Hand-over after the visit: wire-arc metal printing cell

The customer builds printing cells for repair shops and foundries that need pump impellers, hubs and similar steel parts sooner than a casting can be had. They want a complete cell: a six-axis arm with a welding torch, a two-axis positioner for the part, a welding set and fume extraction. They expect to build 40 a year. It sells in the middle of the market. Cost matters, but a stopped print costs their users more.

What it must do:
- Carry 20 kg on the arm, centred 150 mm in front of the tool flange. The flange is to ISO 9409-1-50-4-M6.
- Reach at least 2.8 m from the swivel axis to the wrist centre.
- With all hoses fitted, swing at least 80° to each side.
- Bring the wire tip back to within 0.2 mm.
- Hold 250 kg on the table, centred up to 100 mm above its face. The table is at least 450 mm across, tips at least 90° either way and turns without end.
- Load at no more than 950 mm above the floor with the table level.
- Weld at up to 400 A with 1.2 mm wire from 300 mm spools, for hours on end. Current and heat must not reach the bearings.

Safety:
- If the control fails at full speed, the machine itself must stop the main arm axes at the end of their travel, with the rated load on.
- With the drives off, one person must be able to free any arm axis without tools.
- Fume is drawn off at the arc.

Site: indoors on a concrete floor, with spatter, grinding dust and hot parts. Supply is 400 V three-phase. The customer's own controller cabinet feeds the motors, the 24 V brakes and the 5 V encoders. Without that cabinet, the cell must stay under 1,300 kg.

---

**Where the wrist has to be**

I start at the table. The turn drive hangs under it, so the tilt axis goes 550 mm above the floor, and the level table face comes to 833. The wire tip is 490 beyond the flange and the flange 153 beyond the wrist centre. With the torch plumb over the level table, the wrist therefore works at about 1.5 m and higher. A 750 pedestal puts the shoulder at 1,325, so the arm works near its own height.

For reach I could put a short arm on a floor track or build a long arm. The track adds a seventh axis and a long bed to keep clean of spatter, all to serve one table. I take the long arm: shoulder 175 forward of the swivel axis, lower arm 1,290, forearm 1,635. That gives 3.10 m.

**Holding three metres of arm**

The rated load alone puts 20 × 9.81 × 3.23 = 634 N m on the shoulder. With my estimate of the link masses, the outstretched arm needs about 2,700 N m. A balancing cylinder would take much of that, but it adds pivots and seals, and it stands where the hoses run. I do without and size the drive instead: 18.5 N m × 185 × 0.85 = 2,909 N m. The stator bore is 90 and the stack 103, so the rotor surface carries 14.5 kPa at that torque. I allow 16 kPa in a closed motor without a fan, so by that estimate this motor can hold the outstretched arm all day. The 42 N m brake holds 7,770 N m at the joint.

Every kilogram at the wrist costs 29 N m at the shoulder, so the housings past the elbow joint are aluminium. The lower arm is ductile iron. It is more than twice as stiff as aluminium in the same outline, and its weight sits close to the shoulder. It is a hollow casting with walls of about 9. Its middle section, about 188 × 128, sees some 10 MPa at the full shoulder moment, so stiffness governs. The arm stands on one side of the forearm. A fork would be stiffer in twist, but the forearm couldn't fold past it.

The elbow motor gives 8.9 × 145 × 0.85 = 1,097 N m, but its rotor then carries 20 kPa. At the 16 I allow it gives 880, against about 850 held. The swivel axis carries no weight, only inertia. Its motor stands off centre and drives through 30 and 100 teeth into a hollow 45:1 reducer, which leaves a 70 bore up the middle for the harness. The same motor set on the axis would block it. At the peak of 3,920 N m, some 700 kg m² accelerates at 5.6 rad/s².

**Stopping a runaway**

At 110°/s the outstretched arm, about 550 kg m² at the shoulder, carries ½ × 550 × 1.92² = 1,010 J. Its weight adds about 440 J over the damper's stroke. The drives must be cut by then, and the brakes take the rotors' share. A solid stop would pass the rest on as a blow to the arm and the reducer's bearing, so a lug on the arm runs into elastomer dampers rated at 1,460 J over 36 mm. The mean force is 41 kN at a radius of 220, or 8.9 kN m. That sets the pedestal's anchors: 4 × 8,900 / (8 × 0.606) = 7.3 kN each, and I allow double for the peak. The elbow has the same arrangement in a smaller size.

The shoulder's lower damper stands 1° below level. At 60° below, the outstretched arm would meet the floor first. Here the damper is spent at 10.4° below level, with the wrist still 1,325 − 2,925 × sin 10.4° = 797 above the floor, and a plumb torch needs 643.

**A wrist with no wires through its bend**

Wrist motors back at the elbow would balance the forearm, but they need three concentric shafts over a metre long. I put them at the front. Motor 4 is hollow and passes the leads. Motor 5 sits inside the roll spindle and drives through bevel gears. Motor 6 is fixed in the knuckle and drives through the hollow reducer of axis 5, then a belt and mitre gears, so no motor lead crosses the bend. Each axis has its strain wave reducer last. For axis 5 that divides 0.1 of bevel backlash by 100: 0.1 / 18 / 100 × 650 = 0.04 mm at the wire.

With the wrist bent level, the load and the swinging parts ask about 62 N m of axes 4 and 5, which are rated at 63 and 67. Stacks of 18 and 28 in their motors would hold that at 18 and 20 kPa, over the 16 I allow, so the stacks are 21 and 36. Motor 6 is the same as motor 5. The spindle's nose bearing carries about 0.8 kN held, against 9.4 kN.

**Current and heat at the table**

Welding current returns through a sprung brush under the table. A steel hub is screwed metal to metal on the turn reducer. Between hub and table lie a 10 mm phenolic laminate ring, insulating bushes on the twelve screws and two insulating dowels. Insulating at the reducer instead would put the soft layer in the joint that centres everything. The build plate stands 15 clear on four stainless spacers. In that gap a 5 mm laminate disc is screwed over the pockets of the twelve screws. Open, they would catch metal dust, which could bridge the bushes. The disc and its screws stand 9 high, so all work goes on such spacers. The disc lies 10 under the hot build plate, and its laminate is good for 155 °C, so it can get too hot before the table does.

At 90° of tilt the work asks 250 × 9.81 × 0.383 = 939 N m, and the table with its drive about 230 more. The drive gives 8.9 × 201 × 0.85 = 1,520 N m, or 1,220 at 16 kPa.

**Making forty a year**

Forty sets pay for sand-casting patterns but not for dies. Base, turret, lower arm, stand and cradle are iron; elbow, forearm tube, knuckle and swing body are A356. They get 2° of draft, 3 of machining stock, and spot faces under the main joint screws. Pedestal, foot, stops and brackets are laser-cut plate and sheet, so a change costs only a new cutting file. Shafts, spindle and motor bodies are turned. Reducers, bearings, brakes, encoders, torch, welding set and extractor are bought. The motors are built from bought stators and rotors, because the wrist needs a hollow one and two very short ones, and the other five follow the same pattern.

**Leads, assembly and service**

The harness rises through axis 1, loops to the lower arm, runs inside it, loops again to the elbow and ends in six sockets on a bulkhead. The wrist's own leads plug in there and lie in a loose coil that takes up the turns of axis 4, so the wrist comes off without cutting a wire. The hose package stays outside, where it can be changed. Seven sealed buttons on the base box, one per axis and one to enable, free the brakes.

Assembly runs from the floor up: pedestal, then base and turret as one unit, shoulder drive, lower arm, elbow, forearm tube, wrist and torch. The positioner is built from its foot. Reamed holes at each joint take a gauge that sets the zero.

**Check against the brief**

- 20 kg at 150 mm: not shown yet. By my estimate of the masses the shoulder has only 7% in hand and the elbow 3%, so the finished links must be weighed. For long holds with the wrist bent level, 62 N m is 18 × 18 / 21 = 15.4 kPa in motor 4 and 20 × 28 / 36 = 15.6 in motor 5, of the 16 I allow, and axis 4 is rated at 63 N m, so the wrist must be weighed too. An axis that proves overloaded needs a longer motor stack, and axis 4 a larger reducer as well. A plumb torch asks little of them. The flange is to the standard.
- Reach: met, 3.10 m bare. With hoses on, the lower arm must stay above level, and 2.8 m is still reached at 25° up.
- Swing with hoses: 90° each way by the controller's limit. The hoses' slack is to be tested, and the fume arm must be pushed aside on its side.
- Return to 0.2 mm: to be tested.
- Table: met for size and travel, with 530 across, 110° either way, endless turn. 250 kg at the worst tilt isn't shown: it asks about 1,170 of 1,220 N m. Table and turn drive must be weighed, and the tilt motor's stack lengthened if they ask more.
- Loading height: met, 833 mm of 950.
- Welding: met for current and wire, with set, torch and brush rated at 500 A, a 1.2 mm tip and room for a 300 spool. Missed for hours on end at 400 A: the 70 mm² welding cables carry about 355 A nonstop. The set's duty and the temperature of the table, of the laminate disc on it and of the welding cables over hours of printing are to be tested. So is the insulation that keeps current from the bearings, with metal dust on the table.
- Runaway stop: missed if a motor keeps driving. With the drives cut, the shoulder's damper takes about 1,450 of its 1,460 J, too close on an estimated inertia, so it needs a larger damper or a slower axis before release; a motor still pushing at its rating adds 2,909 × 0.164 = 480 J. The elbow's 525 J damper has no sum yet: the forearm's energy at full speed must be worked out. Missed on the swivel too: its 370° range leaves no place for a simple fixed stop, so only the controller limits it.
- Freeing an axis without tools: met while the customer's cabinet feeds the release board with 24 V, but missed in a power cut. A freed arm sinks, so it must be propped first.
- Fume: missed where a print brings the table level, because the hood must be pushed aside by hand first. Capture elsewhere is to be tested.
- Mass: met, about 1,130 kg estimated, of 1,300.
- Site and supply: motors are for 400 V, brakes for 24 V and encoders for 5 V, as asked. Sleeves shield the arm's harness loops from spatter; how well the seals keep grinding dust out is to be tested.
- Price: not costed.

**Next**

None of this is in the model that follows; all of it holds up its release.

1. Limit switches on the main axes that cut drive and brake power without the controller, ahead of the dampers by the brakes' delay. That delay, the switches' places and the way of their leads have to be worked out.
2. Fixed stops with dampers, still to be sized, just past the swivel's 90° each way. A larger damper or a slower axis at the shoulder, and the elbow's damper checked against the forearm's energy.
3. A 24 V battery for the release board, and brakes freed in short pulses, so that the arm sinks in steps. The battery's size and charging, the length of the pulses and a sure sign without the cabinet that the drives are off have to be worked out.
4. Welding cables of 120 mm², with a wider hose and clamps. They carry about 500 A nonstop in free air at 25 °C, which leaves room for a warm shop and for lying bundled in the hose. Their loops at the joints have to be laid anew.
5. A place for the hood clear of the table's sweep, with capture tested there.

design.py (build123d, millimetres) builds the pieces and their assembly, and ends with product, the parts list, where each made piece names the folder of its shop programs. Its other words: bodies: what moves as one, the first standing still; joins: how the copies of a body hold; joints: a tree, each at 0 in the pose drawn; couples: gears, screws, belts and cables; cables: drawn only; order: each copy with the way it comes from, and how far; show: about six seconds of the product at work; stands: false if it is held, hung or bolted down; mounted: what a wall, door or bench holds; yearly: how many are made in a year; spec: the ratings, loads, sizes and flows of such a product; drives: what moves each axis; tools: tool points with their payload. Part 1 of 5:

FILE: design.py
"""Wire-arc metal printing cell: a six-axis arm on a pedestal, its torch, and a two-axis positioner."""

import math
from bisect import bisect
from functools import cache
from itertools import accumulate
from typing import NamedTuple

from build123d import *


# ---------------------------------------------------------------- axes and pose
PEDESTAL_H = 750
SHOULDER_X, SHOULDER_Z = 175, 575
LOWER_ARM_L = 1290
FOREARM_Z, FOREARM_L = 50, 1635
FLANGE_X = 153
SWIVEL, LIFT, DIP = -11, 103, 33  # axis 1; lower arm above level; forearm below level
WRIST_BEND = 90 - DIP  # the torch hangs plumb
POSITIONER_AT, TILT_Z = (1385, 130), 550
TILT, TURN = 85, 12

# ---------------------------------------------------------------- shop sizes
STOCK = 3  # machining stock on castings
SPOT = 2  # the same under screw heads, where it is faced off
PRINT = 45  # length of core prints
DRAFT = 2
LEAD = 0.5  # lead-in on turned edges and seats
SLIP = 0.04  # play of a pilot or of a bonded seat, off the male diameter
MID_SLIP, WIDE_SLIP = 0.08, 0.16  # the same in milled seats from 50 across, and over 100
K5 = 0.005  # a ground bearing seat, over its nominal diameter
SHEET_PLAY = 0.4  # between bent sheet and what it fits over
BEVEL_PLAY = 0.1  # backlash of a pair of bevel gears
PITCH = {2.5: 0.45, 3: 0.5, 4: 0.7, 5: 0.8, 6: 1, 8: 1.25, 10: 1.5, 12: 1.75, 16: 2, 20: 1.5, 23: 1, 24: 1.5}  # M20 to M24 are fine threads
CLEARANCE = {2.5: 2.9, 3: 3.4, 4: 4.5, 5: 5.5, 6: 6.6, 8: 9, 10: 11, 12: 13.5, 16: 18}
HEAD = {2.5: (4.5, 2), 3: (5.5, 2.5), 4: (7, 3), 5: (8.5, 4), 6: (10, 5), 8: (13, 6), 10: (16, 8), 12: (18, 10), 16: (24, 14)}  # ISO 4762: head, key
BEARINGS = {"698": (8, 19, 6), "608": (8, 22, 7), "6900": (10, 22, 6), "6204": (20, 47, 14), "6205": (25, 52, 15), "6806": (30, 42, 7)}
WAVE_WASHERS = {"6900": (17.8, 21.6, 0.3, 1.2), "6806": (35, 41.6, 0.5, 2), "6205": (43.5, 51.6, 0.6, 2.4)}  # for each bearing: bore, outside, strip, working height; free, they are 2.1, 4 and 4.8 high
WASHERS = {5: (5.3, 10, 1), 6: (6.4, 12, 1.6), 8: (8.4, 16, 1.6)}  # ISO 7089
MARK_D, MARK_DEEP = 4, 5
X, Y, Z = Vector(1, 0, 0), Vector(0, 1, 0), Vector(0, 0, 1)
ON, UNDER = (Align.CENTER, Align.CENTER, Align.MIN), (Align.CENTER, Align.CENTER, Align.MAX)
FLIP = Rot(180, 0, 0)


# ---------------------------------------------------------------- features
def seat(origin, z, x=X):
    """A place whose z axis stands on a face."""
    return Plane(origin, x_dir=x, z_dir=z).location


def up(z):
    return Pos(0, 0, z)


def circle(pcd, count, start=0, at=Location()):
    """Places on a bolt circle."""
    turns = [math.radians(start + 360 * k / count) for k in range(count)]
    return tuple(at * Pos(pcd / 2 * math.cos(a), pcd / 2 * math.sin(a)) for a in turns)


def grid(dx, dy, at=Location()):
    """Places at the corners of a rectangle."""
    return tuple(at * Pos(i * dx / 2, j * dy / 2) for i, j in ((1, 1), (-1, 1), (-1, -1), (1, -1)))


def polar(r, angle):
    return r * math.cos(math.radians(angle)), r * math.sin(math.radians(angle))


def sketch(points, plane=Plane.XY):
    """A face from corners (u, v) or (u, v, radius)."""
    face = Face(Wire.make_polygon([(p[0], p[1], 0) for p in points]))
    for u, v, radius in (p for p in points if len(p) == 3):
        face = face.fillet_2d(radius, [min(face.vertices(), key=lambda c: math.hypot(c.X - u, c.Y - v))])
    return plane * (face if face.normal_at().Z > 0 else -face)


def half_section(profile):
    return sketch(profile, Plane.XZ)


def spun(profile, at=Location()):
    """The solid of a profile (radius, z) about z."""
    return at * Solid.revolve(half_section(profile), 360, Axis.Z)


def rod(d, z0, z1, at=Location()):
    return at * up(min(z0, z1)) * Solid.make_cylinder(d / 2, abs(z1 - z0))


def strut(a, b, d):
    way = Vector(b) - Vector(a)
    return Solid.make_cylinder(d / 2, way.length, Plane(a, z_dir=way))


def steps(*rows):
    """A stepped outline from rows (diameter, from z, to z)."""
    return [(d / 2, z) for d, z0, z1 in rows for z in (z0, z1)]


def broken(profile, size=LEAD):
    """The profile with a lead-in on each square outside corner."""
    n = len(profile)
    sense = sum(profile[k - 1][0] * profile[k][1] - profile[k][0] * profile[k - 1][1] for k in range(n))
    out = []
    for k, (r, z) in enumerate(profile):
        a, b = Vector(profile[k - 1]) - Vector(r, z), Vector(profile[(k + 1) % n]) - Vector(r, z)
        if r > 0 and abs(a.dot(b)) < 1e-6 and b.cross(a).Z * sense > 0 and min(a.length, b.length) >= 1.9 * size:
            out += [(r + v.X * size / v.length, z + v.Y * size / v.length) for v in (a, b)]
        else:
            out.append((r, z))
    return out


def octagon(flats, corners, radius=None):
    """A square with cut corners: half sizes across the flats and across the cut corners."""
    a, c = flats, corners * math.sqrt(2) - flats
    return [(*p, radius) if radius else p for p in ((a, -c), (a, c), (c, a), (-c, a), (-a, c), (-a, -c), (-c, -a), (c, -a))]


def drafted(outline, half, plane):
    """A web with draft on both sides of its parting plane; an outline with round corners runs anticlockwise."""
    face = sketch(outline, plane)
    return Solid.extrude_taper(face, plane.z_dir * half, DRAFT).fuse(Solid.extrude_taper(-face, -plane.z_dir * half, DRAFT))


class Drilling(NamedTuple):
    """Equal holes, each along -z of its place. kind: clear, blind, ream, blind ream, tap or blind tap."""
    spots: tuple
    d: float
    depth: float
    kind: str = "clear"

    def at(self, place):
        return self._replace(spots=tuple(place * s for s in self.spots))

    @property
    def drill_d(self):
        return round(self.d - PITCH[self.d] + 0.001, 2 if self.d < 3 else 1) if "tap" in self.kind else self.d

    @property
    def drill_depth(self):
        return self.depth + (2 * PITCH[self.d] if self.kind == "blind tap" else 0)

    def cutters(self):
        r, core, end = self.d / 2, self.drill_d / 2, -self.drill_depth
        floor = [(0, -self.depth)]
        if self.kind == "blind tap":
            floor = [(core, -self.depth), (core, end), (0, end - 0.6 * core)]
        elif "blind" in self.kind:
            floor = [(0, end - 0.6 * r)]
        over = 0 if "blind" in self.kind else 0.3
        tool = spun([(0, 0.3), (r, 0.3), (r, -self.depth - over), *[(u, v - over) for u, v in floor]])
        return [s * tool for s in self.spots]


class Pocket(NamedTuple):
    """A round face or seat, milled down to its place. cored: the hole that is there; island: a spigot that stays."""
    place: Location
    d: float
    deep: float
    cored: float = 0
    lead: float = 0
    island: float = 0

    def at(self, place):
        return self._replace(place=place * self.place)

    def cutters(self):
        r, inner, top = self.d / 2, self.island / 2, self.deep + 0.5
        wall = [(r, self.deep - self.lead), (r + self.lead + 0.5, top)] if self.lead else [(r, top)]
        return [spun([(inner, 0), (r, 0), *wall, (inner, top)], self.place)]


class Flat(NamedTuple):
    """An oblong face or slot with round corners, milled down to its place."""
    place: Location
    length: float
    width: float
    deep: float
    corner: float = 8

    def at(self, place):
        return self._replace(place=place * self.place)

    def cutters(self):
        with BuildSketch() as outline:
            if 2 * self.corner < self.width:
                RectangleRounded(self.length, self.width, self.corner)
            else:
                SlotOverall(self.length, self.width)
        return [self.place * Solid.extrude(outline.sketch.face(), (0, 0, self.deep + 0.5))]


class Bolts(NamedTuple):
    """Socket screws: their heads bear at the spots, and the thread begins a grip further down."""
    spots: tuple
    m: float
    length: float
    grip: float
    washer: float = 0  # its thickness, which is part of the grip

    def at(self, place):
        return self._replace(spots=tuple(place * s for s in self.spots))

    def clear(self, skip=0, depth=None):
        skip += self.washer
        return Drilling(tuple(s * up(-skip) for s in self.spots), CLEARANCE[self.m], depth or self.grip - skip)

    def tapped(self, through=None):
        spots = tuple(s * up(-self.grip) for s in self.spots)
        if through:
            return Drilling(spots, self.m, through, "tap")
        return Drilling(spots, self.m, math.ceil(self.length - self.grip + 1.5 * PITCH[self.m]), "blind tap")

    def sunk(self, deep):
        d = WASHERS[self.m][1] if self.washer else HEAD[self.m][0]
        return [Pocket(s * up(-self.washer), d + (1 if self.m < 8 else 2), deep) for s in self.spots]


def zero_mark(place, r, z, angle):
    """A reamed hole in a rim: the setting gauge's pins enter it and the next link's only at the axis' zero"""
    return Drilling((place * Rot(0, 0, angle) * seat((r, 0, z), X, Z),), MARK_D, MARK_DEEP, "blind ream")


def machine(*features):
    """Cuts seats, faces and holes from the piece that is being built."""
    for feature in features:
        add(feature.cutters(), mode=Mode.SUBTRACT)


# ---------------------------------------------------------------- flowing bodies
def section(x, y0, y1, z0, z1, n, slope):
    """The outline across x: y0 to y1 wide at the parting, z0 to z1 high. n: 2 an ellipse, 6 nearly square."""
    y, half, edges = (y0 + y1) / 2, (y1 - y0) / 2, []
    for high in (z1, z0):
        lean = slope * abs(high)
        turns = [k * math.pi / 400 for k in range(401)]
        rise = [abs(math.sin(t)) ** (2 / n) if 0 < k < 400 else 0 for k, t in enumerate(turns)]
        fine = [(y + (half - lean * r) * math.copysign(abs(math.cos(t)) ** (2 / n), math.cos(t)), high * r) for t, r in zip(turns, rise)]
        run = [0, *accumulate(math.dist(a, b) for a, b in zip(fine, fine[1:]))]
        fine = [Vector(x, *p) for p in fine]
        spots = [(bisect(run, s := run[-1] * k / 12) - 1, s) for k in range(1, 12)]
        points = [fine[0], *(fine[i] + (fine[i + 1] - fine[i]) * ((s - run[i]) / (run[i + 1] - run[i])) for i, s in spots), fine[-1]]
        ways = [Vector(0, -lean, way * high).normalized() * (run[-1] / 12) for way in (1, -1)]
        edges.append(Edge.make_spline(points, ways, parameters=list(range(13)), scale=False))
    return Wire(edges)


def even(rows, count=24):
    """Rows at even steps, on curves that pass through the given ones and never overshoot them."""
    gaps = [math.hypot(b[0] - a[0], max(abs(v - u) for u, v in zip(a[1:5], b[1:5]))) for a, b in zip(rows, rows[1:])]
    rates = [[(v - u) / h for u, v in zip(a, b)] for a, b, h in zip(rows, rows[1:], gaps)]
    slopes = [rates[0], *([2 * p * q / (p + q) if p * q > 0 else 0 for p, q in zip(a, b)] for a, b in zip(rates, rates[1:])), rates[-1]]
    out = []
    for i in range(count):
        s, k = i * sum(gaps) / (count - 1), 0
        while k < len(gaps) - 1 and s > gaps[k]:
            s, k = s - gaps[k], k + 1
        t, h = s / gaps[k], gaps[k]
        out.append([(1 + 2 * t) * (1 - t) ** 2 * a + t * (1 - t) ** 2 * h * p + t * t * (3 - 2 * t) * b + t * t * (t - 1) * h * q
                    for a, b, p, q in zip(rows[k], rows[k + 1], slopes[k], slopes[k + 1])])
    return out


def flowing(rows, at=Plane.XY, count=24):
    """A smooth, drafted solid along x through rows (x, y0, y1, half height, n), parted at z = 0."""
    rows = even([(x, y0, y1, -h, h, n) for x, y0, y1, h, n in rows], count)
    return Solid.make_loft([at * section(*r, math.tan(math.radians(DRAFT + 0.5))) for r in rows])


def inside(rows, wall):
    return [(x, y0 + wall, y1 - wall, h - wall, n) for x, y0, y1, h, n in rows]


def fused(first, *others):
    for other in others:
        first = first.fuse(other)
    return first.solid()


def blended(body, *others):
    """Joins each (solid, radius) to the body, with a fillet where they meet."""
    for other, radius in others:
        joined = body.fuse(other).solid()
        body = joined.fillet(radius, new_edges(body, other, combined=joined)).solid() if radius else joined
    return body


def face_core(d, at):
    """A core that forms a flat face square to the parting."""
    return rod(d, 0, PRINT / 2, at)


# ---------------------------------------------------------------- standard parts
@cache
def make_screw(m, length):
    head, key = HEAD[m]
    with BuildPart() as screw:
        revolve(half_section([(0, -length), (0.42 * m, -length), (m / 2, 0.08 * m - length), (m / 2, 0), (head / 2, 0), (head / 2, 0.9 * m), (head / 2 - 0.1 * m, m), (0, m)]), Axis.Z)
        with BuildSketch(Plane.XY.offset(m)):
            RegularPolygon(key / 2, 6, major_radius=False)
        extrude(amount=-0.55 * m, mode=Mode.SUBTRACT)
    return screw.part


def make_turned(profile, *features):
    """A round piece from its half section, with its flats and holes."""
    with BuildPart() as piece:
        revolve(half_section(profile), Axis.Z)
        machine(*features)
    return piece.part


def ring(inner, outer, z0, z1):
    return [(inner / 2, z0), (outer / 2, z0), (outer / 2, z1), (inner / 2, z1)]


def make_washer(bore, d, t):
    return make_turned(ring(bore, d, 0, t))


def make_wave_washer(bore, d, t, high):
    """Three waves, at their working height."""
    swing = (high - t) / 2
    edge = lambda r: Edge.make_spline([(*polar(r, a), swing * (1 + math.cos(math.radians(3 * a)))) for a in range(0, 360, 10)], periodic=True)
    with BuildPart() as washer:
        extrude(Face.make_surface_from_curves(edge(bore / 2), edge(d / 2)), amount=t, dir=Z)
    return washer.part


def make_dowel(d, length):
    return make_turned(broken(ring(0, d, 0, length), 0.1 * d))


def make_spring_pin(d, length):
    """ISO 8752, as it sits in its hole."""
    with BuildPart() as pin:
        revolve(half_section([(0.3 * d, 0), (0.4 * d, 0), (d / 2, -0.2 * d), (d / 2, 0.2 * d - length), (0.4 * d, -length), (0.3 * d, -length)]), Axis.Z)
        with Locations((0, -d / 2, 0)):
            Box(0.12 * d, d, length, align=UNDER, mode=Mode.SUBTRACT)
    return pin.part


EYE_M, EYE_L, EYE_COLLAR, EYE_OUTER, EYE_INNER, EYE_H = 12, 20.5, 30, 54, 30, 53  # DIN 580


def make_eye_bolt():
    with BuildPart() as bolt:
        revolve(half_section([(0, -EYE_L), (EYE_M / 2 - 1, -EYE_L), *steps((EYE_M, 1 - EYE_L, 0), (EYE_COLLAR, 0, 4.5)), (3.4, 10), (0, 10)]), Axis.Z)
        with Locations(seat((0, 0, EYE_H - EYE_OUTER / 2), -Y)):
            Torus((EYE_OUTER + EYE_INNER) / 4, (EYE_OUTER - EYE_INNER) / 4)
    return bolt.part


def ball_track(bore, outer, width, play=0):
    return Solid.make_torus((bore + outer) / 4, 0.14 * (outer - bore) + play, Plane.XY.offset(width / 2))


def make_inner_ring(bore, outer, width):
    with BuildPart() as inner:
        add(spun(broken(ring(bore, bore + 0.32 * (outer - bore), 0, width), 0.4)))
        add(ball_track(bore, outer, width, 0.1), mode=Mode.SUBTRACT)
    return inner.part


def make_outer_ring(bore, outer, width):
    """With the balls, which run in the inner ring's groove, and their seals, which lie back from the faces."""
    race, shield = outer / 2 - 0.16 * (outer - bore), bore / 2 + 0.16 * (outer - bore) + 0.1
    with BuildPart() as outer_ring:
        add(spun(broken([(shield, 0.4), (race, 0.4), (race, 0), (outer / 2, 0), (outer / 2, width), (race, width), (race, width - 0.4), (shield, width - 0.4)], 0.4)))
        add(ball_track(bore, outer, width))
    return outer_ring.part


def d_bore(d, flat, z0, z1):
    """The bore for a shaft with a flat on its +x side."""
    return rod(d, z0, z1).cut(Solid.make_box(d, 2 * d, z1 - z0, Plane((flat, -d, z0))))


def d_flat(d, flat, z0, z1):
    """The flat of such a shaft, between its shoulder z0 and its end z1."""
    over = math.copysign(6, z1 - z0)
    return Flat(seat((flat - SLIP / 2, 0, (z0 + z1 + over) / 2), X, Z), abs(z1 + over - z0), d + 8, d / 2 - flat, 3.2)


def flank(module, teeth, radius, pressure, backlash):
    """Half the angle that an involute tooth takes up at this radius."""
    pitch_r = module * teeth / 2
    base = pitch_r * math.cos(math.radians(pressure))
    involute = lambda r: math.tan(a := math.acos(min(base / r, 1))) - a
    return (math.pi * module / 2 - backlash) / (2 * pitch_r) + involute(pitch_r) - involute(radius)


def spur_outline(module, teeth, backlash):
    pitch_r = module * teeth / 2
    root, tip = pitch_r - 1.25 * module, pitch_r + module
    foot = max(root, pitch_r * math.cos(math.radians(20)))
    at = lambda r, a: polar(r, math.degrees(a))
    edges = []
    for k in range(teeth):
        mid, step = 2 * math.pi * k / teeth, 2 * math.pi / teeth
        for side in (-1, 1):
            edges.append(Edge.make_three_point_arc(*[at(r, mid + side * flank(module, teeth, r, 20, backlash)) for r in (foot, pitch_r, tip)]))
            if foot > root:
                edges.append(Edge.make_line(*[at(r, mid + side * flank(module, teeth, foot, 20, backlash)) for r in (root, foot)]))
        top, bottom = flank(module, teeth, tip, 20, backlash), flank(module, teeth, foot, 20, backlash)
        edges.append(Edge.make_line(at(tip, mid - top), at(tip, mid + top)))
        edges.append(Edge.make_line(at(root, mid + bottom), at(root, mid + step - bottom)))
    return Face(Wire(edges))


def make_bevel(module, teeth, mate, width, hub, back, bore):
    """A straight bevel gear about z with its apex at the origin; bore: a solid."""
    cone = math.atan2(teeth, mate)
    reach, virtual = module * math.hypot(teeth, mate) / 2, teeth / math.cos(cone)
    toe, back_r = 1 - width / reach, module * virtual / 2

    def point(h, side=0, scale=1):
        r, z = module * teeth / 2 + h * math.cos(cone), module * mate / 2 - h * math.sin(cone)
        a = side * flank(module, virtual, back_r + h, 22.5, BEVEL_PLAY / 2) / math.cos(cone)
        return Vector(r * math.cos(a), r * math.sin(a), z) * scale

    heights = [module * h for h in (-1.5, -0.6, 0, 0.5, 0.9)]
    outline = [(h, 1) for h in heights] + [(h, -1) for h in heights[::-1]]
    walls = [Wire.make_polygon([point(h, 0, s) + Y * point(h, side, s).Y for h, side in outline]) for s in (toe + 0.01, 0.99)]
    tooth = Solid.make_loft(walls, ruled=True)
    heel, nose = point(-1.2 * module), point(-1.2 * module, 0, toe)
    rim = [(hub / 2, back)] if hub / 2 >= heel.X - module else [(hub / 2, heel.Z + module), (hub / 2, back)]
    with BuildPart() as gear:
        revolve(half_section([(0, nose.Z), (nose.X, nose.Z), (heel.X, heel.Z), *rim, (0, back)]), Axis.Z)
        add([Rot(0, 0, 360 * k / teeth) * tooth for k in range(teeth)])
        add(bore, mode=Mode.SUBTRACT)
    return gear.part


# ---------------------------------------------------------------- servo motors: face at z = 0, shaft toward +z
KEY_W, KEY_H, KEY_L, KEY_SUNK, KEY_Z, KEYWAY_TOP = 8, 7, 28, 4, 29, 15.3  # DIN 6885 A on the 24 mm shaft ends
SEAL_W = 7
SEAL_BOSS = (28, 9)  # on the small motor's face: diameter, height
PLUG_D, PLUG_L, PLUG_THREAD, PLUG_APART, PLUG_PAD = 27, 80, 20, 42, 6  # M23 connectors, mated
COUPLING = Drilling((up(18) * FLIP,), 23, 10, "tap")  # the plug's nut on its socket
WRIST_PLUG_BOLTS = Bolts((Pos(13, 4, 4), Pos(13, -4, 4)), 2.5, 8, 4)
WRIST_PLUG_END, ENCODER_PLUG_L = seat((-15, 0, 8.6), -X, Z), 16
GUIDE_H = 14  # the liner's guide lies under the brake screws of the hollow motor
COVER_WALL, COVER_FLANGE = 4, 8
PLATE_T, PLATE_CORNER = 20, 16
STATOR_SEAT, STATOR_RELIEF = 96, 0.3  # the deepest seat, and how much wider the bore is beyond it, where retaining compound fills the gap


class Motor(NamedTuple):
    name: str
    size: float  # across the housing
    stator: tuple  # outside, bore, stack length, end turns
    rotor_bore: float
    front: str  # bearings
    rear: str
    nose: tuple  # shaft end: diameter, length
    spigot: float
    mount: tuple  # bolt circle, screws, thread
    ties: tuple  # bolt circle, thread, length
    brake: tuple  # diameter, length, screw thread, screw length
    torque: float  # rated, N m
    seal: float = 0  # outside of its shaft seal; the hollow motor's reducer has one of its own
    bore: float = 0

    @property
    def framed(self):
        """The large motors have a square front plate, a drawn housing and a cover."""
        return self.size > 100

    @property
    def lip(self):
        return 4 if self.framed else 2

    @property
    def flange_t(self):
        return PLATE_T if self.framed else 8 if self.bore else 6

    @property
    def shield_t(self):
        return 16 if self.framed else 9

    @property
    def encoder_l(self):
        return 20 if self.framed else 12

    @property
    def room_z(self):
        return -self.flange_t - self.lip

    @property
    def spring_z(self):
        """The rear bearing locates the shaft. The front one slides in its bore, and a wave washer between these two faces preloads both."""
        face = self.room_z + BEARINGS[self.front][2]
        return face, face + WAVE_WASHERS[self.front][3]

    @property
    def front_z(self):
        return SEAL_BOSS[1] if self.seal and not self.framed else self.lip

    @property
    def seal_z(self):
        """The seal's closed back; its lip faces the grease."""
        return self.front_z - 1 - SEAL_W

    @property
    def stack_z(self):
        top = self.room_z - self.stator[3] - 2
        return top, top - self.stator[2]

    @property
    def shield_z(self):
        return self.stack_z[1] - self.stator[3] - 3 - self.lip

    @property
    def seat_z(self):
        return min(self.shield_z + STATOR_SEAT, self.stack_z[0])

    @property
    def relief(self):
        """The bore between a long stator's seat and its shoulder: diameter, from z, to z."""
        return (self.stator[0] + STATOR_RELIEF, self.seat_z, self.stack_z[0]) if self.seat_z < self.stack_z[0] else None

    @property
    def brake_z(self):
        return self.shield_z - self.shield_t

    @property
    def encoder_z(self):
        return self.brake_z - self.brake[1]

    @property
    def end_z(self):
        return self.encoder_z - self.encoder_l - (COVER_WALL + 2) * self.framed

    @property
    def tail(self):
        return BEARINGS[self.rear][0] - 1

    @property
    def corners(self):
        return self.mount[0] / 2 - HEAD[self.mount[2]][0] / 2 - 1

    @property
    def mount_spots(self):
        return circle(self.mount[0], self.mount[1], 180 / self.mount[1], FLIP * up(self.flange_t))

    @property
    def tie_bolts(self):
        pcd, m, length = self.ties
        head = self.brake_z - COVER_FLANGE * self.framed
        return Bolts(circle(pcd, 4, 45, FLIP * up(-head)), m, length, (-self.flange_t if self.framed else self.shield_z) - head)

    @property
    def brake_bolts(self):
        d, length, m, screw = self.brake
        over = 2 + GUIDE_H * bool(self.bore)
        return Bolts(circle(d - HEAD[m][0] - 1, 3, 60, FLIP * up(over - self.encoder_z)), m, screw, length + over)

    @property
    def mount_bolts(self):
        return Bolts(self.mount_spots, self.mount[2], 40 if self.framed else self.flange_t + 8, self.flange_t)

    @property
    def encoder_d(self):
        return min(self.brake[0] - 2 * HEAD[self.brake[2]][0] - 3, 60)

    @property
    def lead_spot(self):
        """The flat on a wrist motor that takes the socket for phases, earth and brake."""
        return seat((self.stator[0] / 2 + 5, 0, self.shield_z + 6), X, Z)

    @property
    def encoder_socket(self):
        return seat((self.encoder_d / 2 + 4.5, 0, self.encoder_z - 7), Y)

    @property
    def plug_spots(self):
        return tuple(seat((self.brake[0] / 2 + 10 + PLUG_PAD, side * PLUG_APART / 2, self.end_z + 22), X, Z) for side in (1, -1))


LARGE = Motor("Large", 177.8, (150, 90, 103, 14), 50, "6205", "6204", (24, 50), 114.3, (200, 4, 12), (165, 8, 180), (116, 44, 5, 55), 18.5, 40)
MEDIUM = Motor("Medium", 139.7, (115, 70, 60, 12), 36, "6205", "6204", (24, 50), 110, (165, 4, 10), (132, 6, 130), (86, 36, 4, 45), 8.9, 40)
HOLLOW = Motor("Hollow", 84, (70, 48, 21, 7), 36, "6806", "6806", (29, 24), 50, (92, 6, 4), (77, 3, 16), (68, 24, 3, 45), 1.25, bore=22)
SMALL = Motor("Small", 60, (48, 27, 36, 5), 12, "6900", "698", (8, 25), 50, (71, 4, 4), (54, 2.5, 14), (46, 19, 2.5, 25), 0.65, 22)
SMALL_FLANGE, SMALL_SHOULDER_Z = 61, 10  # across the flats of its square flange; the shoulder that the wrist's shafts stop on
flat_of = lambda d: round(d) / 2 - (1.5 if d > 15 else 1)


def motor_front_bores(m):
    """From the inside: the seat of the front bearing and its wave washer, a web, and the seat of the seal."""
    floor, web = m.spring_z[1], min(math.floor(WAVE_WASHERS[m.front][0] - 0.5), (m.seal or m.size) - 4)
    mouth = [(web, floor, m.seal_z), (m.seal, m.seal_z, m.front_z)] if m.seal else [(web, floor, m.front_z)]
    return steps((BEARINGS[m.front][1] + SLIP, m.room_z, floor), *mouth)


def motor_plate_profile(m):
    return broken([*steps((m.spigot - WIDE_SLIP, m.lip, 0), (1.5 * m.size, 0, -m.flange_t), (m.stator[0] - 4 - SLIP, -m.flange_t, m.room_z)), *motor_front_bores(m)])


def motor_plate_holes(m):
    return [Drilling(m.mount_spots, CLEARANCE[m.mount[2]], m.flange_t), m.tie_bolts.tapped()]


def make_motor_plate(m):
    with BuildPart() as plate:
        revolve(half_section(motor_plate_profile(m)), Axis.Z)
        with BuildSketch():
            RectangleRounded(m.size, m.size, PLATE_CORNER)
        extrude(amount=2 * m.flange_t, both=True, mode=Mode.INTERSECT)
        machine(*motor_plate_holes(m))
    return plate.part


def motor_housing_profile(m, relieved=True):
    d, top = m.stator[0], m.stack_z[0]
    if m.framed:
        front = [m.relief, (d - 4, top, -m.flange_t)] if relieved and m.relief else [(d - 4, m.seat_z, -m.flange_t)]
        return broken(steps((1.5 * m.size, -m.flange_t, m.shield_z), (d, m.shield_z, m.seat_z), *front))
    boss = [(SEAL_BOSS[0], m.front_z, m.lip)] * bool(m.seal)
    return broken([*steps(*boss, (m.spigot - (SLIP if m.bore else MID_SLIP), m.lip, 0), (m.mount[0] + 8, 0, -m.flange_t), (m.size - SLIP, -m.flange_t, m.shield_z), (d, m.shield_z, top),
                          (d - 3, top, m.room_z)), *motor_front_bores(m)])


def motor_housing_holes(m):
    if m.framed:
        return [m.tie_bolts.clear(COVER_FLANGE + m.shield_t)]
    return [Drilling(m.mount_spots, CLEARANCE[m.mount[2]], m.flange_t), m.tie_bolts.tapped(), Drilling((m.lead_spot,), 5, 6), WRIST_PLUG_BOLTS.at(m.lead_spot).tapped(6)]


def motor_housing_flats(m):
    sides = [Flat(Rot(0, 0, 90 * k) * Pos(0, SMALL_FLANGE / 2 + 10, -m.flange_t - 0.5), 72, 20, m.flange_t + 0.5) for k in range(4)] * (m is SMALL)
    return [] if m.framed else [Flat(m.lead_spot * Pos(5, 0), 26, 36, m.size / 2 - m.lead_spot.position.X, 3.2), *sides]


def make_motor_housing(m):
    with BuildPart() as housing:
        revolve(half_section(motor_housing_profile(m)), Axis.Z)
        if m.framed:
            extrude(sketch(octagon(m.size / 2, m.corners, 6)), m.shield_z, mode=Mode.INTERSECT)
        machine(*motor_housing_flats(m), *motor_housing_holes(m))
    return housing.part


def motor_shield_profile(m):
    _, outer, width = BEARINGS[m.rear]
    top, rim = m.shield_z + m.lip, m.ties[0] + 12 if m.framed else m.size - 0.6
    shoulder = outer - (6 if m.framed else 3)  # it bears on the outer ring's face, inside the ring's rounded corner
    return broken(steps((m.stator[0] - SLIP, top, m.shield_z), (rim, m.shield_z, m.brake_z), (shoulder, m.brake_z, top - width), (outer + SLIP, top - width, top)))


def motor_shield_holes(m):
    leads = [Drilling((Pos(m.brake[0] / 2 + 3.5, 0, m.shield_z + m.lip),), 6.6, m.shield_t + m.lip)] * m.framed
    return [m.tie_bolts.clear(COVER_FLANGE * m.framed, m.shield_t), m.brake_bolts.tapped(m.shield_t + m.lip), *leads]


def make_motor_shield(m):
    return make_turned(motor_shield_profile(m), *motor_shield_holes(m))


def motor_shaft_profile(m):
    (front, *_), (rear, _, width) = BEARINGS[m.front], BEARINGS[m.rear]
    (top, bottom), journal, shoulder = m.stack_z, m.shield_z + m.lip, 6 if m.framed else 3
    nose, end = m.nose[0] - SLIP, m.encoder_z - m.encoder_l + 4
    neck = [SMALL_SHOULDER_Z] * 2 if m is SMALL else [m.lip + 2, m.lip + 1]
    return broken([(m.bore / 2, m.nose[1]), *steps(
        (nose, m.nose[1], neck[0]), (front + K5, neck[1], m.room_z), (front + shoulder, m.room_z, top + 3), (m.rotor_bore + 4, top + 3, top),
        (m.rotor_bore - SLIP, top, bottom - 1), (rear + shoulder, bottom - 1, journal), (rear + K5, journal, journal - width - 1), (m.tail - SLIP, journal - width - 1, end)), (m.bore / 2, end)], 0.4)


def motor_shaft_flats(m):
    tail = d_flat(m.tail, flat_of(m.tail), m.brake_z, m.encoder_z - m.encoder_l + 4)
    if m.framed:
        return [Flat(seat((m.nose[0] / 2 - KEY_SUNK, 0, KEY_Z), X, Z), KEY_L, KEY_W - 0.02, KEY_SUNK, KEY_W / 2), tail]
    return [d_flat(m.nose[0], flat_of(m.nose[0]), m.front_z + 3, m.nose[1]), tail]


def make_motor_shaft(m):
    return make_turned(motor_shaft_profile(m), *motor_shaft_flats(m))


def motor_cover_skin(m):
    """A drafted cup on a round flange, with a pad for the two sockets."""
    flats, top = m.brake[0] / 2 + 10, m.brake_z + STOCK
    down = lambda outline, deep: Solid.extrude_taper(-sketch(outline, Plane.XY.offset(top)), -Z * deep, DRAFT)
    cup = down(octagon(flats, flats + 7, 12), top - m.end_z)
    cup = cup.fillet(6, cup.edges().group_by(Axis.Z)[0])
    rim, pad, wide = m.ties[0] / 2 + 7, flats + PLUG_PAD + STOCK + 1, (PLUG_APART + PLUG_D) / 2 + 3
    flange = spun([(0, top), (rim, top), (rim - 0.5, m.brake_z - COVER_FLANGE), (0, m.brake_z - COVER_FLANGE)])
    return fused(cup, flange, down([(flats - 8, -wide), (pad, -wide, 6), (pad, wide, 6), (flats - 8, wide)], top - m.end_z - 4))


def motor_cover_cores(m):
    flats, top = m.brake[0] / 2 + 10 - COVER_WALL, m.brake_z + STOCK
    mouth = sketch(octagon(flats, flats + 7, 8), Plane.XY.offset(top))
    room = Solid.extrude_taper(-mouth, Z * (m.end_z + COVER_WALL - top), DRAFT)
    return [fused(room.fillet(3, room.edges().group_by(Axis.Z)[0]), Solid.extrude_taper(mouth, Z * PRINT, DRAFT))]


def motor_cover_cuts(m):
    return [Pocket(up(m.brake_z), m.ties[0] + 24, STOCK, m.brake[0]), Flat(m.plug_spots[0] * Pos(-4, PLUG_APART / 2), 52, PLUG_APART + 2 * PLUG_D, 6)]


def motor_cover_holes(m):
    return [m.tie_bolts.clear(0, COVER_FLANGE), Drilling(m.plug_spots, PLUG_THREAD, PLUG_PAD + COVER_WALL + 7, "tap")]


def make_motor_cover(m):
    return make_casting(motor_cover_skin(m), motor_cover_cores(m), motor_cover_cuts(m), motor_cover_holes(m))


def make_stator(m):
    d, bore, _, turns = m.stator
    top, bottom = m.stack_z
    return make_turned(broken(steps((d - 6, top + turns, top), (d - SLIP, top, bottom), (d - 6, bottom, bottom - turns), (bore + 3, bottom - turns, bottom), (bore, bottom, top), (bore + 3, top, top + turns))))


def make_rotor(m):
    return make_turned(broken(ring(m.rotor_bore, m.stator[1] - 1.2, *m.stack_z)))


def brake_sizes(m):
    """Diameters of the disc and of its hub, and the disc's faces."""
    return m.brake[0] - 2 * HEAD[m.brake[2]][0] - 3, m.tail + 8, m.brake_z - 0.1 * m.brake[1], m.brake_z - 0.25 * m.brake[1]


def make_brake_body(m):
    disc, hub, z0, z1 = brake_sizes(m)
    profile = steps((m.brake[0], m.brake_z, m.encoder_z), (hub + 2, m.encoder_z, z1 - 0.2), (disc + 1, z1 - 0.2, z0 + 0.2), (hub + 2, z0 + 0.2, m.brake_z))
    return make_turned(profile, m.brake_bolts.clear())


def make_brake_disc(m):
    disc, hub, z0, z1 = brake_sizes(m)
    top, end = m.brake_z - 1, m.encoder_z + 0.4 * m.brake[1]
    with BuildPart() as rotor:
        revolve(half_section([(0, top), *steps((hub, top, z0), (disc, z0, z1), (hub, z1, end)), (0, end)]), Axis.Z)
        add(d_bore(m.tail, flat_of(m.tail), end, top), mode=Mode.SUBTRACT)
    return rotor.part


def make_encoder_reader(m):
    """Those of the wrist motors have a socket of their own, with its keyed plug on."""
    top, end, cup = m.encoder_z, m.encoder_z - m.encoder_l, m.encoder_d
    with BuildPart() as reader:
        revolve(half_section(steps((m.brake[0], top, top - 2), (cup, top - 2, end), (m.bore, end, end + 3), (cup - 5, end + 3, top - 2), (m.tail + 3, top - 2, top))), Axis.Z)
        if not m.framed:
            with Locations(m.encoder_socket * Pos(-1, 0)):
                Box(11, 10, 10)
            with Locations(m.encoder_socket):
                Box(7, 8, ENCODER_PLUG_L, align=ON)
        machine(m.brake_bolts.clear())
    return reader.part


def make_encoder_ring(m):
    top, end = m.encoder_z - 3, m.encoder_z - m.encoder_l + 4
    with BuildPart() as wheel:
        add(rod(m.encoder_d - 6, end, top))
        add(d_bore(m.tail, flat_of(m.tail), end, top), mode=Mode.SUBTRACT)
        chamfer(wheel.faces().sort_by(Axis.Z)[-1].inner_wires()[0].edges(), LEAD)
    return wheel.part


def make_key():
    with BuildPart() as key:
        with BuildSketch():
            SlotOverall(KEY_L, KEY_W)
        extrude(amount=KEY_H)
    return key.part


def make_shaft_seal(shaft, d, w):
    r, h = shaft / 2, (d - shaft) / 2
    case = [(0.93, 0), (1, 0.1), (1, 0.9), (0.93, 1), (0.76, 1), (0.72, 0.28)]
    lip = [(0.3, 0.28), (0.36, 0.88), (0.23, 0.95), (0, 0.72), (0.205, 0.28), (0.22, 0)]
    return make_turned([*[(r + a * h, b * w) for a, b in case], *[(r + a * w, b * w) for a, b in lip]])


def make_motor_socket():
    start = COUPLING.spots[0].position.Z
    return make_turned([(0, -8), *steps((PLUG_THREAD, -8, 0), (PLUG_D - 1, 0, 4), (COUPLING.d - 2, 4, start), (COUPLING.d, start, start + COUPLING.depth)), (0, start + COUPLING.depth)])


def make_plug():
    """Coupling nut, body and cable gland."""
    start = COUPLING.spots[0].position.Z
    return make_turned([(0, start + COUPLING.depth), *steps((COUPLING.d, start + COUPLING.depth, start), (PLUG_D, start, 42), (PLUG_D - 4, 42, 66), (PLUG_D - 7, 66, PLUG_L)), (0, PLUG_L)])


def make_wrist_plug():
    """A low socket with its keyed plug on; the lead leaves toward the motor's rear."""
    with BuildPart() as plug:
        with Locations((6, 0, 0)):
            Box(22, 14, WRIST_PLUG_BOLTS.grip, align=ON)
        with Locations((2, 0, 0)):
            Box(12, 9, 6, align=ON)
        with Locations((0, 0, WRIST_PLUG_END.position.Z)):
            Box(18, 12, 8.4)
        add(rod(8, -7, 0, WRIST_PLUG_END))
        machine(WRIST_PLUG_BOLTS.clear())
    return plug.part


def keyed_bore(z0, z1):
    return rod(24, z0, z1).fuse(Solid.make_box(KEYWAY_TOP, KEY_W, z1 - z0, Plane((0, -KEY_W / 2, z0))))


# ---------------------------------------------------------------- reducers: seat at z = 0, output toward +z
class Reducer(NamedTuple):
    name: str
    flange: tuple  # diameter, thickness
    back: tuple  # pilot behind the seat: diameter, length
    front: tuple  # case before the flange: diameter, end
    output: tuple  # diameter, face
    case_screws: tuple  # bolt circle, count, thread, length
    output_screws: tuple  # bolt circle, count, thread, length, grip
    ratio: float
    motor: Motor = None
    bore: float = 0

    @property
    def case_bolts(self):
        pcd, count, m, length = self.case_screws
        return Bolts(circle(pcd, count, 180 / count, up(self.flange[1])), m, length, self.flange[1])

    @property
    def output_bolts(self):
        pcd, count, m, length, grip = self.output_screws
        return Bolts(circle(pcd, count, 180 / count, up(self.output[1] + grip)), m, length, grip)

    @property
    def slip(self):
        return WIDE_SLIP if self.back[0] > 100 else 2 * SLIP

    @property
    def motor_place(self):
        return up(-self.back[1])

    @property
    def motor_bolts(self):
        return self.motor.mount_bolts.at(self.motor_place)

    @property
    def sleeve(self):
        """Diameter of the input shaft."""
        return 128 if self.bore > 50 else 44 if self.flange[0] > 200 else 38 if self.bore > 20 else 32 if self.bore else 14

    def housing_seat(self, cored, face, deep=0):
        """The face and the pilot bore that take this reducer's case."""
        deep = deep or min(self.back[1] + 2, SEAT_LAND)
        return [Pocket(Location(), face, STOCK, cored), Pocket(up(-deep), self.back[0], deep, cored, 1)]

    def link_seat(self, face, cored=0):
        """The face and the recess that take this reducer's output."""
        return [Pocket(FLIP * up(OUTPUT_PILOT - self.output[1]), face, STOCK, cored), Pocket(FLIP * up(-self.output[1]), self.output[0], OUTPUT_PILOT, cored, 1)]


COLLAR = 3
OUTPUT_PILOT, SEAT_LAND = 4, 44  # the cores relieve a bore behind its land
SWIVEL_GEAR = Reducer("Swivel reducer", (335, 25), (280, 30), (286, 72), (250, 84), (311, 12, 12, 45), (200, 8, 16, 45, 21), 45, None, 84)
SHOULDER_GEAR = Reducer("Shoulder reducer", (325, 30), (280, 80), (276, 42), (240, 52), (302, 16, 12, 50), (180, 10, 16, 45, 23), 185, LARGE)
ELBOW_GEAR = Reducer("Elbow reducer", (240, 24), (198, 50), (196, 40), (170, 52), (218, 12, 10, 45), (120, 8, 12, 35, 20), 145, MEDIUM)
TILT_GEAR = ELBOW_GEAR._replace(name="Tilt reducer", ratio=201)
ROLL_GEAR = Reducer("Roll reducer", (144, 10), (107, 26), (107, 15), (76, 26), (133, 8, 5, 30), (57, 8, 5, 20, 12), 80, HOLLOW, HOLLOW.bore)
BEND_GEAR = Reducer("Bend reducer", (108, 12), (90, 9), (88, 26), (70, 31), (99, 8, 4, 20), (56, 10, 4, 16, 9.5), 100, None, 12)
FLANGE_GEAR = Reducer("Flange reducer", (79, 8), (60, 20), (62, 22), (44, 25), (71, 8, 4, 16), (21, 6, 4, 10, 4), 50)
SWIVEL_INPUT_Z = -65
CENTRE_GEAR_BOLTS = Bolts(circle(106, 6, 0, FLIP * up(12 - SWIVEL_INPUT_Z)), 6, 25, 12)
MITRE_SHAFT_D, MITRE_SHAFT_Z = 6, -31
CROWN_SHAFT_D, CROWN_SHAFT_Z = 18, -19


def reducer_room(g):
    """Outline of the carrier: its main bearings run in the case."""
    rear, waist = -0.3 * g.back[1], min(g.back[0], g.front[0]) * 0.86
    return [(waist + 2 * COLLAR, rear, rear + COLLAR + 1), (waist, rear + COLLAR + 1, g.front[1] - 5), (g.output[0] - g.slip, g.front[1] - 5, g.output[1])]


def reducer_case_holes(g):
    return [g.case_bolts.clear()] + ([g.motor_bolts.tapped()] if g.motor else [])


def make_reducer_case(g):
    (collar, rear, step), (waist, _, front), (output, *_) = reducer_room(g)
    back = -g.back[1]
    inlet = steps((g.sleeve + 0.4, rear - 0.2, back + g.motor.lip + 1), (g.motor.spigot, back + g.motor.lip + 1, back)) if g.motor else steps((g.sleeve + 0.4, rear - 0.2, back))
    outside = steps((g.back[0] - g.slip, back, 0), (g.flange[0], 0, g.flange[1]))
    profile = [*outside, *steps((g.front[0] - SLIP, g.flange[1], g.front[1]), (output + 0.2, g.front[1], front + 0.1), (waist + 0.2, front + 0.1, step + 0.1), (collar + 0.2, step + 0.1, rear - 0.2)), *inlet]
    return make_turned(broken(profile), *reducer_case_holes(g))


def make_reducer_output(g):
    rows = reducer_room(g)
    rear, nest = rows[0][1], 0.3 * g.output[1]
    bore = steps((g.bore, g.output[1], nest + 0.2), (g.sleeve + 0.2, nest + 0.2, rear + COLLAR + 0.2), (g.sleeve + 2 * COLLAR + 0.2, rear + COLLAR + 0.2, rear))
    return make_turned(broken([*steps(*rows), *bore]), g.output_bolts.tapped())


def make_reducer_input(g):
    m, rear, top = g.motor, reducer_room(g)[0][1], 0.3 * g.output[1]
    start = SWIVEL_INPUT_Z if g is SWIVEL_GEAR else m.lip + 4 - g.back[1] if m else -g.back[1]
    with BuildPart() as shaft:
        outside = steps((g.sleeve - SLIP, start, rear), (g.sleeve + 2 * COLLAR, rear, rear + COLLAR), (g.sleeve, rear + COLLAR, top))
        revolve(half_section(broken([*outside, *steps((g.bore, top, start))])), Axis.Z)
        if m:
            end = m.nose[1] - g.back[1] + 1
            add(keyed_bore(start, end) if m.framed else d_bore(round(m.nose[0]), flat_of(m.nose[0]), start, end), mode=Mode.SUBTRACT)
        elif g is SWIVEL_GEAR:
            machine(CENTRE_GEAR_BOLTS.tapped())
        elif g is BEND_GEAR:
            add(d_bore(CROWN_SHAFT_D - SLIP, flat_of(CROWN_SHAFT_D) - SLIP / 2, CROWN_SHAFT_Z, start))
            add(rod(g.bore, CROWN_SHAFT_Z, start), mode=Mode.SUBTRACT)
        else:
            add(d_bore(MITRE_SHAFT_D - SLIP, flat_of(MITRE_SHAFT_D) - SLIP / 2, MITRE_SHAFT_Z, start))
    return shaft.part


STOP_T, STOP_WEB = 19.05, 12.7  # the plate of rings and pads, and what stays of it under the screws
DAMPER_M, DAMPER_STUD = 12, 16
SHOULDER_RANGE, ELBOW_RANGE, OVERRUN = (0, 175), (-120, 170), 1  # lower arm above level; forearm down from in line; the dampers stand this far beyond


class Stop(NamedTuple):
    """A ring under all of a reducer's case screws. Two pads are welded to its ears, and a lug of the lower arm runs into the dampers on them"""
    name: str
    gear: Reducer
    d: float
    screw: float  # length of the case screws
    damper: tuple  # diameter, length, stroke, joules
    pad: float  # square
    track: tuple  # radius and height at which the lug strikes
    lug: float  # half its thickness
    ends: tuple  # the lug's angles as it strikes
    back: tuple  # corners of an ear behind its pad

    @property
    def bolts(self):
        return self.gear.case_bolts.at(up(STOP_WEB))._replace(length=self.screw, grip=self.gear.flange[1] + STOP_WEB)

    @property
    def pads(self):
        """Their faces, toward the lug."""
        return [Rot(0, 0, angle) * seat((self.track[0], side * (self.lug + self.damper[1]), self.track[1]), -side * Y) for side, angle in zip((1, -1), self.ends)]


# The dampers stop the outstretched arm with its rated payload from full speed. The drives must be cut by then, which nothing here does yet without the controller, and the brakes take the rotors' share.
SHOULDER_STOP = Stop("Shoulder", SHOULDER_GEAR, 336, 65, (85, 76, 36, 1460), 60, (220, 33), 25, (SHOULDER_RANGE[1] - 180 + OVERRUN, SHOULDER_RANGE[0] + 180 - OVERRUN), ((250, 133), (192, 156), (168, 143), (100, 143)))
ELBOW_STOP = Stop("Elbow", ELBOW_GEAR, 250, 60, (65, 58, 27, 525), 48, (180, 20), 18, (ELBOW_RANGE[1] - 180 + OVERRUN, ELBOW_RANGE[0] + 180 - OVERRUN), ())
DAMPER_THREAD = Drilling((Location(),), DAMPER_M, STOP_T, "tap")


def make_stop(stop, drilled=True):
    face, inner, outer = stop.lug + stop.damper[1], stop.track[0] - stop.pad / 2, stop.track[0] + stop.pad / 2
    ear = [(inner - 44, face - 44), (inner, face), (inner, face + STOP_T), (outer, face + STOP_T), *stop.back]
    first, second = ([Vector(u, side * v).rotate(Axis.Z, angle) for u, v in ear] for side, angle in zip((1, -1), stop.ends))
    with BuildPart() as plate:
        with BuildSketch(Plane.XY.offset(stop.gear.flange[1])):
            Circle(stop.d / 2)
            add(sketch([(0, 0), *[(p.X, p.Y) for p in first + second[::-1]]]))
            Circle(stop.gear.front[0] / 2 + LEAD, mode=Mode.SUBTRACT)
        extrude(amount=STOP_T)
        machine(*[*stop.bolts.sunk(STOP_T - STOP_WEB), stop.bolts.clear(0, STOP_WEB)] * drilled)
    return plate.part


def make_stop_pad(stop, tapped=True):
    with BuildPart() as pad:
        with BuildSketch():
            RectangleRounded(stop.pad, stop.pad, 4)
        extrude(amount=-STOP_T)
        machine(*[DAMPER_THREAD] * tapped)
    return pad.part


def make_damper(stop):
    """A hollow barrel of polyester elastomer, which bulges as it is pressed."""
    d, length = stop.damper[:2]
    r, end = d / 2, 0.36 * d
    return make_turned([(0, -DAMPER_STUD), *steps((DAMPER_M, -DAMPER_STUD, 0)), (end, 0), (r, length / 4, 12), (r, 3 * length / 4, 12), (end, length), (end - 12, length), (r - 13, length / 2, 20), (end - 12, 10), (0, 10)])


# ---------------------------------------------------------------- pedestal
PLATE, TOP_PLATE_T = 19.05, 18  # the top plate is faced after welding
FLOOR_PLATE = (330, 340)  # half sizes across flats and cut corners
COLUMN = (268, 277)
COLUMN_T, COLUMN_BEND = 6.35, 12.7
COLUMN_H = PEDESTAL_H - PLATE - TOP_PLATE_T
ANCHOR_D = 22
ANCHORS = Drilling(circle(606, 8, 0, up(PLATE)), ANCHOR_D, PLATE)
BASE_FLANGE, BASE_FLANGE_T = (262, 274), 28

BASE_BOLTS = Bolts(circle(490, 4, 34, up(BASE_FLANGE_T)) + circle(490, 4, 56, up(BASE_FLANGE_T)), 16, 45, BASE_FLANGE_T)
BASE_DOWELS = circle(460, 2, 90)
DOWEL_D, DOWEL_L = 12, 36
TOP_PLATE_HOLES = [BASE_BOLTS.tapped(TOP_PLATE_T), Drilling(BASE_DOWELS, DOWEL_D, TOP_PLATE_T, "ream")]
TOP_PLATE_OPENING, FLOOR_PLATE_OPENING = 200, 400
TOP_PLATE_FACE = Pocket(Location(), 610, PLATE - TOP_PLATE_T, island=290)
TOP_PLATE_FIXTURE = Drilling(circle(250, 6, 0, up(TOP_PLATE_FACE.deep)), 6.6, PLATE)  # for the screws of the milling fixture, under the base's bell


def make_floor_plate():
    with BuildPart() as plate:
        extrude(sketch(octagon(*FLOOR_PLATE, 40)), PLATE)
        Cylinder(FLOOR_PLATE_OPENING / 2, 3 * PLATE, mode=Mode.SUBTRACT)
        machine(ANCHORS)
    return plate.part


def make_column_half():
    """Four bends of 45 degrees; the seams lie in the middle of the front and rear faces."""
    with BuildPart() as shell:
        extrude(sketch(octagon(*COLUMN, COLUMN_BEND + COLUMN_T)), COLUMN_H)
        extrude(sketch(octagon(*(v - COLUMN_T for v in COLUMN), COLUMN_BEND)), COLUMN_H, mode=Mode.SUBTRACT)
        split(bisect_by=Plane.XZ)
    return shell.part


def make_top_plate(machined=True):
    with BuildPart() as plate:
        extrude(sketch(octagon(*(v + 7 for v in COLUMN), 25), Plane.XY.offset(-TOP_PLATE_T)), PLATE)
        Cylinder(TOP_PLATE_OPENING / 2, 3 * PLATE, mode=Mode.SUBTRACT)
        machine(*[TOP_PLATE_FIXTURE, TOP_PLATE_FACE, *TOP_PLATE_HOLES] * machined)
    return plate.part


# ---------------------------------------------------------------- base and connector box
SWIVEL_Z = 265  # joint between reducer and turret
SWIVEL_SEAT = up(SWIVEL_Z) * FLIP
BASE_TOP = SWIVEL_Z - SWIVEL_GEAR.output[1] + OUTPUT_PILOT
BASE_CEILING = BASE_TOP - OUTPUT_PILOT - SWIVEL_GEAR.output_screws[4]
BASE_HOLE = 92
SLEEVE_SEAL = (76.2, 101.6, 9.5)  # keeps the grease of axis 1 from running down the cable sleeve
SLEEVE_SEAL_Z = BASE_TOP - OUTPUT_PILOT - 11
BOX_X, BOX_Z = -185, 55
BOX_L, BOX_W, BOX_H, BOX_T = 220, 200, 150, 2.28
BOX_END_T, RIM_W = 6.35, 18  # end plates and rim are seam-welded to the trough from inside, which leaves the outside flush for the lid
GASKET_W, GASKET_T, GASKET_SQUEEZE = 14, 2, 0.3
LID_H, LID_PLAY = 16, SHEET_PLAY
BOX_PAD = seat((BOX_X, 0, 115), -X, Y)
SOCKETS_APART = 100  # a driver reaches the box's screws through the sockets' cut-outs
BOX_BOLTS = Bolts(grid(SOCKETS_APART, 70, BOX_PAD * up(BOX_END_T)), 6, 20, BOX_END_T)
HARNESS_HOLE, HARNESS_GROMMET = 70, 64
BOX = Pos(BOX_X - BOX_L / 2, 0, BOX_Z)
BOX_FRONT, BOX_REAR = (seat((side * (BOX_L / 2 - BOX_END_T), 0, 0), side * X, side * Y) for side in (1, -1))
RIM_TOP = BOX_H + BOX_END_T
LID = up(RIM_TOP + GASKET_T - GASKET_SQUEEZE + BOX_T) * FLIP
LID_BOLTS = Bolts(grid(100, BOX_W - RIM_W - 2, LID * FLIP), 4, 10, GASKET_T - GASKET_SQUEEZE + BOX_T)
SOCKETS = tuple(seat((-BOX_L / 2, side * SOCKETS_APART / 2, 72), -X, Z) for side in (-1, 1))  # motor and data sockets
SOCKET_FLANGE, SOCKET_BODY, SOCKET_CUT = (140, 43, 4), (120, 43, 28), (112, 35)  # bulkhead housing of size 24B
SOCKET_BOLTS = Bolts(grid(130, 32, up(SOCKET_FLANGE[2])), 4, 10, SOCKET_FLANGE[2])
CLINCH_HOLE, CLINCH_HEAD = 5.4, (8, 2.5)  # M4 nuts, pressed into the sheet from outside
EARTH_BOLT = Bolts((Pos(-70, -72, BOX_T + 1),), 4, 8, 1)  # a lug of 1 lies under its head
LID_EARTH = Bolts((Pos(10, 72, BOX_T + 1),), 4, 8, 1)
BUTTON_M, BUTTON_PITCH, BUTTON_TRAVEL, BUTTON_TABS = 16, 26, 2.5, 33  # sealed panel buttons that free the brakes
BUTTONS = (*[LID * FLIP * Pos(-20, BUTTON_PITCH * (k - 2.5)) for k in range(6)], LID * FLIP * Pos(-65, 0))  # one for each axis, and the enable button behind them
BUTTON_THREAD = Drilling((up(-BOX_T),), BUTTON_M, 3, "tap")
BOARD_L, BOARD_W, BOARD_T, STANDOFF_H = 150, 90, 1.6, 10
BRAKE_PLUGS = [(-42 + 18 * k, -31) for k in range(6)]
SUPPLY_PLUG, BACKUP_PLUG, BUTTON_PLUG, CELL_HOLDER = (-52, 37), (-22, 33), (68, 3), (35, 33)
HOLDER_PEGS = Drilling(tuple(Pos(*CELL_HOLDER, BOARD_T) * Pos(side * 23.3, -side * 6.2) for side in (1, -1)), 2.6, BOARD_T)
BOARD_HOLES = tuple(Pos(i * (BOARD_L / 2 - 5), j * (BOARD_W / 2 - 5)) for i in (-1, 0, 1) for j in (-1, 1))
BASE_CUTS = [Pocket(FLIP, 600, STOCK, 320), *[p.at(SWIVEL_SEAT) for p in SWIVEL_GEAR.link_seat(300, BASE_HOLE)], Pocket(up(SLEEVE_SEAL_Z), SLEEVE_SEAL[1], 11, BASE_HOLE - 2, 1)]
BASE_SPOTS = [*BASE_BOLTS.sunk(SPOT), *SWIVEL_GEAR.output_bolts.at(SWIVEL_SEAT).sunk(SPOT)]
BASE_HOLES = [BASE_BOLTS.clear(), SWIVEL_GEAR.output_bolts.at(SWIVEL_SEAT).clear(), BOX_BOLTS.tapped(),
              Drilling(tuple(s * up(BASE_FLANGE_T + SPOT) for s in BASE_DOWELS), DOWEL_D, BASE_FLANGE_T + SPOT, "ream"), zero_mark(Location(), 145, BASE_TOP - 12, 0)]


def tapered(bottom, top):
    """A drafted block between two oblongs (x0, x1, half width, z)."""
    return Solid.make_loft([sketch([(x0, -w), (x1, -w, 6), (x1, w, 6), (x0, w)], Plane.XY.offset(z)).outer_wire() for x0, x1, w, z in (bottom, top)], ruled=True)


@cache
def base_skin():
    flange = Solid.extrude_taper(sketch(octagon(*BASE_FLANGE, 30), Plane.XY.offset(-STOCK)), Z * (BASE_FLANGE_T + STOCK + SPOT), DRAFT)
    bell = spun([(0, 10), (170, 10), (149, 100, 300), (144, BASE_TOP + STOCK), (0, BASE_TOP + STOCK)])
    ribs = [Rot(0, 0, 45 + 90 * k) * tapered((120, 252, 13, 20), (120, 156, 8, BASE_TOP - 14)) for k in range(4)]
    pad = Rot(0, 0, 180) * tapered((100, 7 - BOX_X, 74, 20), (100, 2 - BOX_X, 68, BASE_TOP - 14))
    return blended(bell, *[(rib, 6) for rib in ribs], (pad, 6), (flange, 5))


def base_cores():
    bell = spun([(0, -PRINT), (163, -PRINT), (165, -STOCK), (140, 45, 20), (131, BASE_CEILING - SPOT, 10), (BASE_HOLE / 2 + 1, BASE_CEILING - SPOT), (BASE_HOLE / 2 - 1, BASE_TOP + PRINT), (0, BASE_TOP + PRINT)])
    pad = BOX_PAD * Solid.make_box(170, 150, PRINT / 2, Plane((-85, -80, 0)))
    return [bell, fused(pad, rod(HARNESS_HOLE, -60, 1, BOX_PAD)).cut(bell).solid()]


def make_casting(skin, cores, cuts, holes):
    """The pattern's shape less its cores; then faces and seats; then holes."""
    with BuildPart() as casting:
        add(skin)
        for core in cores:
            add(core, mode=Mode.SUBTRACT)
        machine(*cuts, *holes)
    return casting.part


def make_base():
    return make_casting(base_skin(), base_cores(), BASE_CUTS + BASE_SPOTS, BASE_HOLES)


def make_tray(length, width, height, t, holes, sides=(0, 1, 2, 3)):
    """Sheet with walls folded up at a radius of one thickness."""
    flats = [length - 4 * t * (0 in sides), width - 4 * t]
    with BuildPart() as tray:
        Box(*flats, t, align=ON)
        for side in sides:
            across, along = flats[side % 2] / 2, flats[1 - side % 2]
            with BuildSketch(Plane.XZ.rotated((0, 0, 90 * side))):
                with Locations((across, 2 * t)):
                    Circle(2 * t)
                    Circle(t, mode=Mode.SUBTRACT)
                    Rectangle(3 * t, 3 * t, align=(Align.MIN, Align.MAX), mode=Mode.INTERSECT)
                with Locations((across + t, 2 * t)):
                    Rectangle(t, height - 2 * t, align=Align.MIN)
            extrude(amount=along / 2, both=True)
        machine(*holes)
    return tray.part


BOX_CUT_HOLES = [Drilling(tuple(s * up(BOX_T) for s in BOARD_HOLES), CLEARANCE[3], BOX_T)]
BOX_NUTS, LID_NUTS = (Drilling(bolt.tapped().spots, CLINCH_HOLE, BOX_T) for bolt in (EARTH_BOLT, LID_EARTH))
CLINCH_THREAD = Drilling((Location(),), 4, BOX_T + CLINCH_HEAD[1], "tap")
BOX_SIZE = (BOX_L - 2 * BOX_END_T, BOX_W, BOX_H, BOX_T)
LID_SIZE = (BOX_L + 2 * (LID_PLAY + BOX_T), BOX_W + 2 * (LID_PLAY + BOX_T), LID_H, BOX_T)
LID_HOLES = [LID_BOLTS.at(LID.inverse()).clear(0, BOX_T), Drilling(BUTTONS, BUTTON_M + 0.2, BOX_T).at(LID.inverse())]
SOCKET_TAPS = [SOCKET_BOLTS.at(BOX_REAR.inverse() * s).tapped(BOX_END_T) for s in SOCKETS]
RIM_TAPS = [LID_BOLTS.tapped(BOX_END_T)]


def make_connector_box():
    return make_tray(*BOX_SIZE, [*BOX_CUT_HOLES, BOX_NUTS], sides=(1, 3))


def box_end():
    return sketch([(-BOX_W / 2, 0, 2 * BOX_T), (BOX_W / 2, 0, 2 * BOX_T), (BOX_W / 2, BOX_H), (-BOX_W / 2, BOX_H)])


def make_box_front():
    from_base = (BOX * BOX_FRONT).inverse()
    with BuildPart() as plate:
        extrude(box_end(), BOX_END_T)
        machine(BOX_BOLTS.at(from_base).clear(), Drilling((from_base * BOX_PAD * up(BOX_END_T),), HARNESS_GROMMET, BOX_END_T))
    return plate.part


def make_socket_plate(tapped=True):
    with BuildPart() as plate:
        extrude(box_end(), BOX_END_T)
        with BuildSketch(*[BOX_REAR.inverse() * s for s in SOCKETS]):
            RectangleRounded(*SOCKET_CUT, 2)
        extrude(amount=-BOX_END_T, mode=Mode.SUBTRACT)
        machine(*SOCKET_TAPS * tapped)
    return plate.part


def make_box_rim(tapped=True):
    with BuildPart() as rim:
        with BuildSketch(Plane.XY.offset(BOX_H)):
            Rectangle(BOX_L, BOX_W)
            RectangleRounded(BOX_L - 2 * RIM_W, BOX_W - 2 * RIM_W, 4, mode=Mode.SUBTRACT)
        extrude(amount=BOX_END_T)
        machine(*RIM_TAPS * tapped)
    return rim.part


def make_lid_gasket():
    inner = (BOX_L - 2 * RIM_W + 2, BOX_W - 2 * RIM_W + 2)
    with BuildPart() as gasket:
        with BuildSketch(Plane.XY.offset(RIM_TOP)):
            Rectangle(*(v + 2 * GASKET_W for v in inner))
            Rectangle(*inner, mode=Mode.SUBTRACT)
        extrude(amount=GASKET_T)
        machine(LID_BOLTS.clear())
    return gasket.part


def make_box_lid():
    return make_tray(*LID_SIZE, [*LID_HOLES, LID_NUTS])
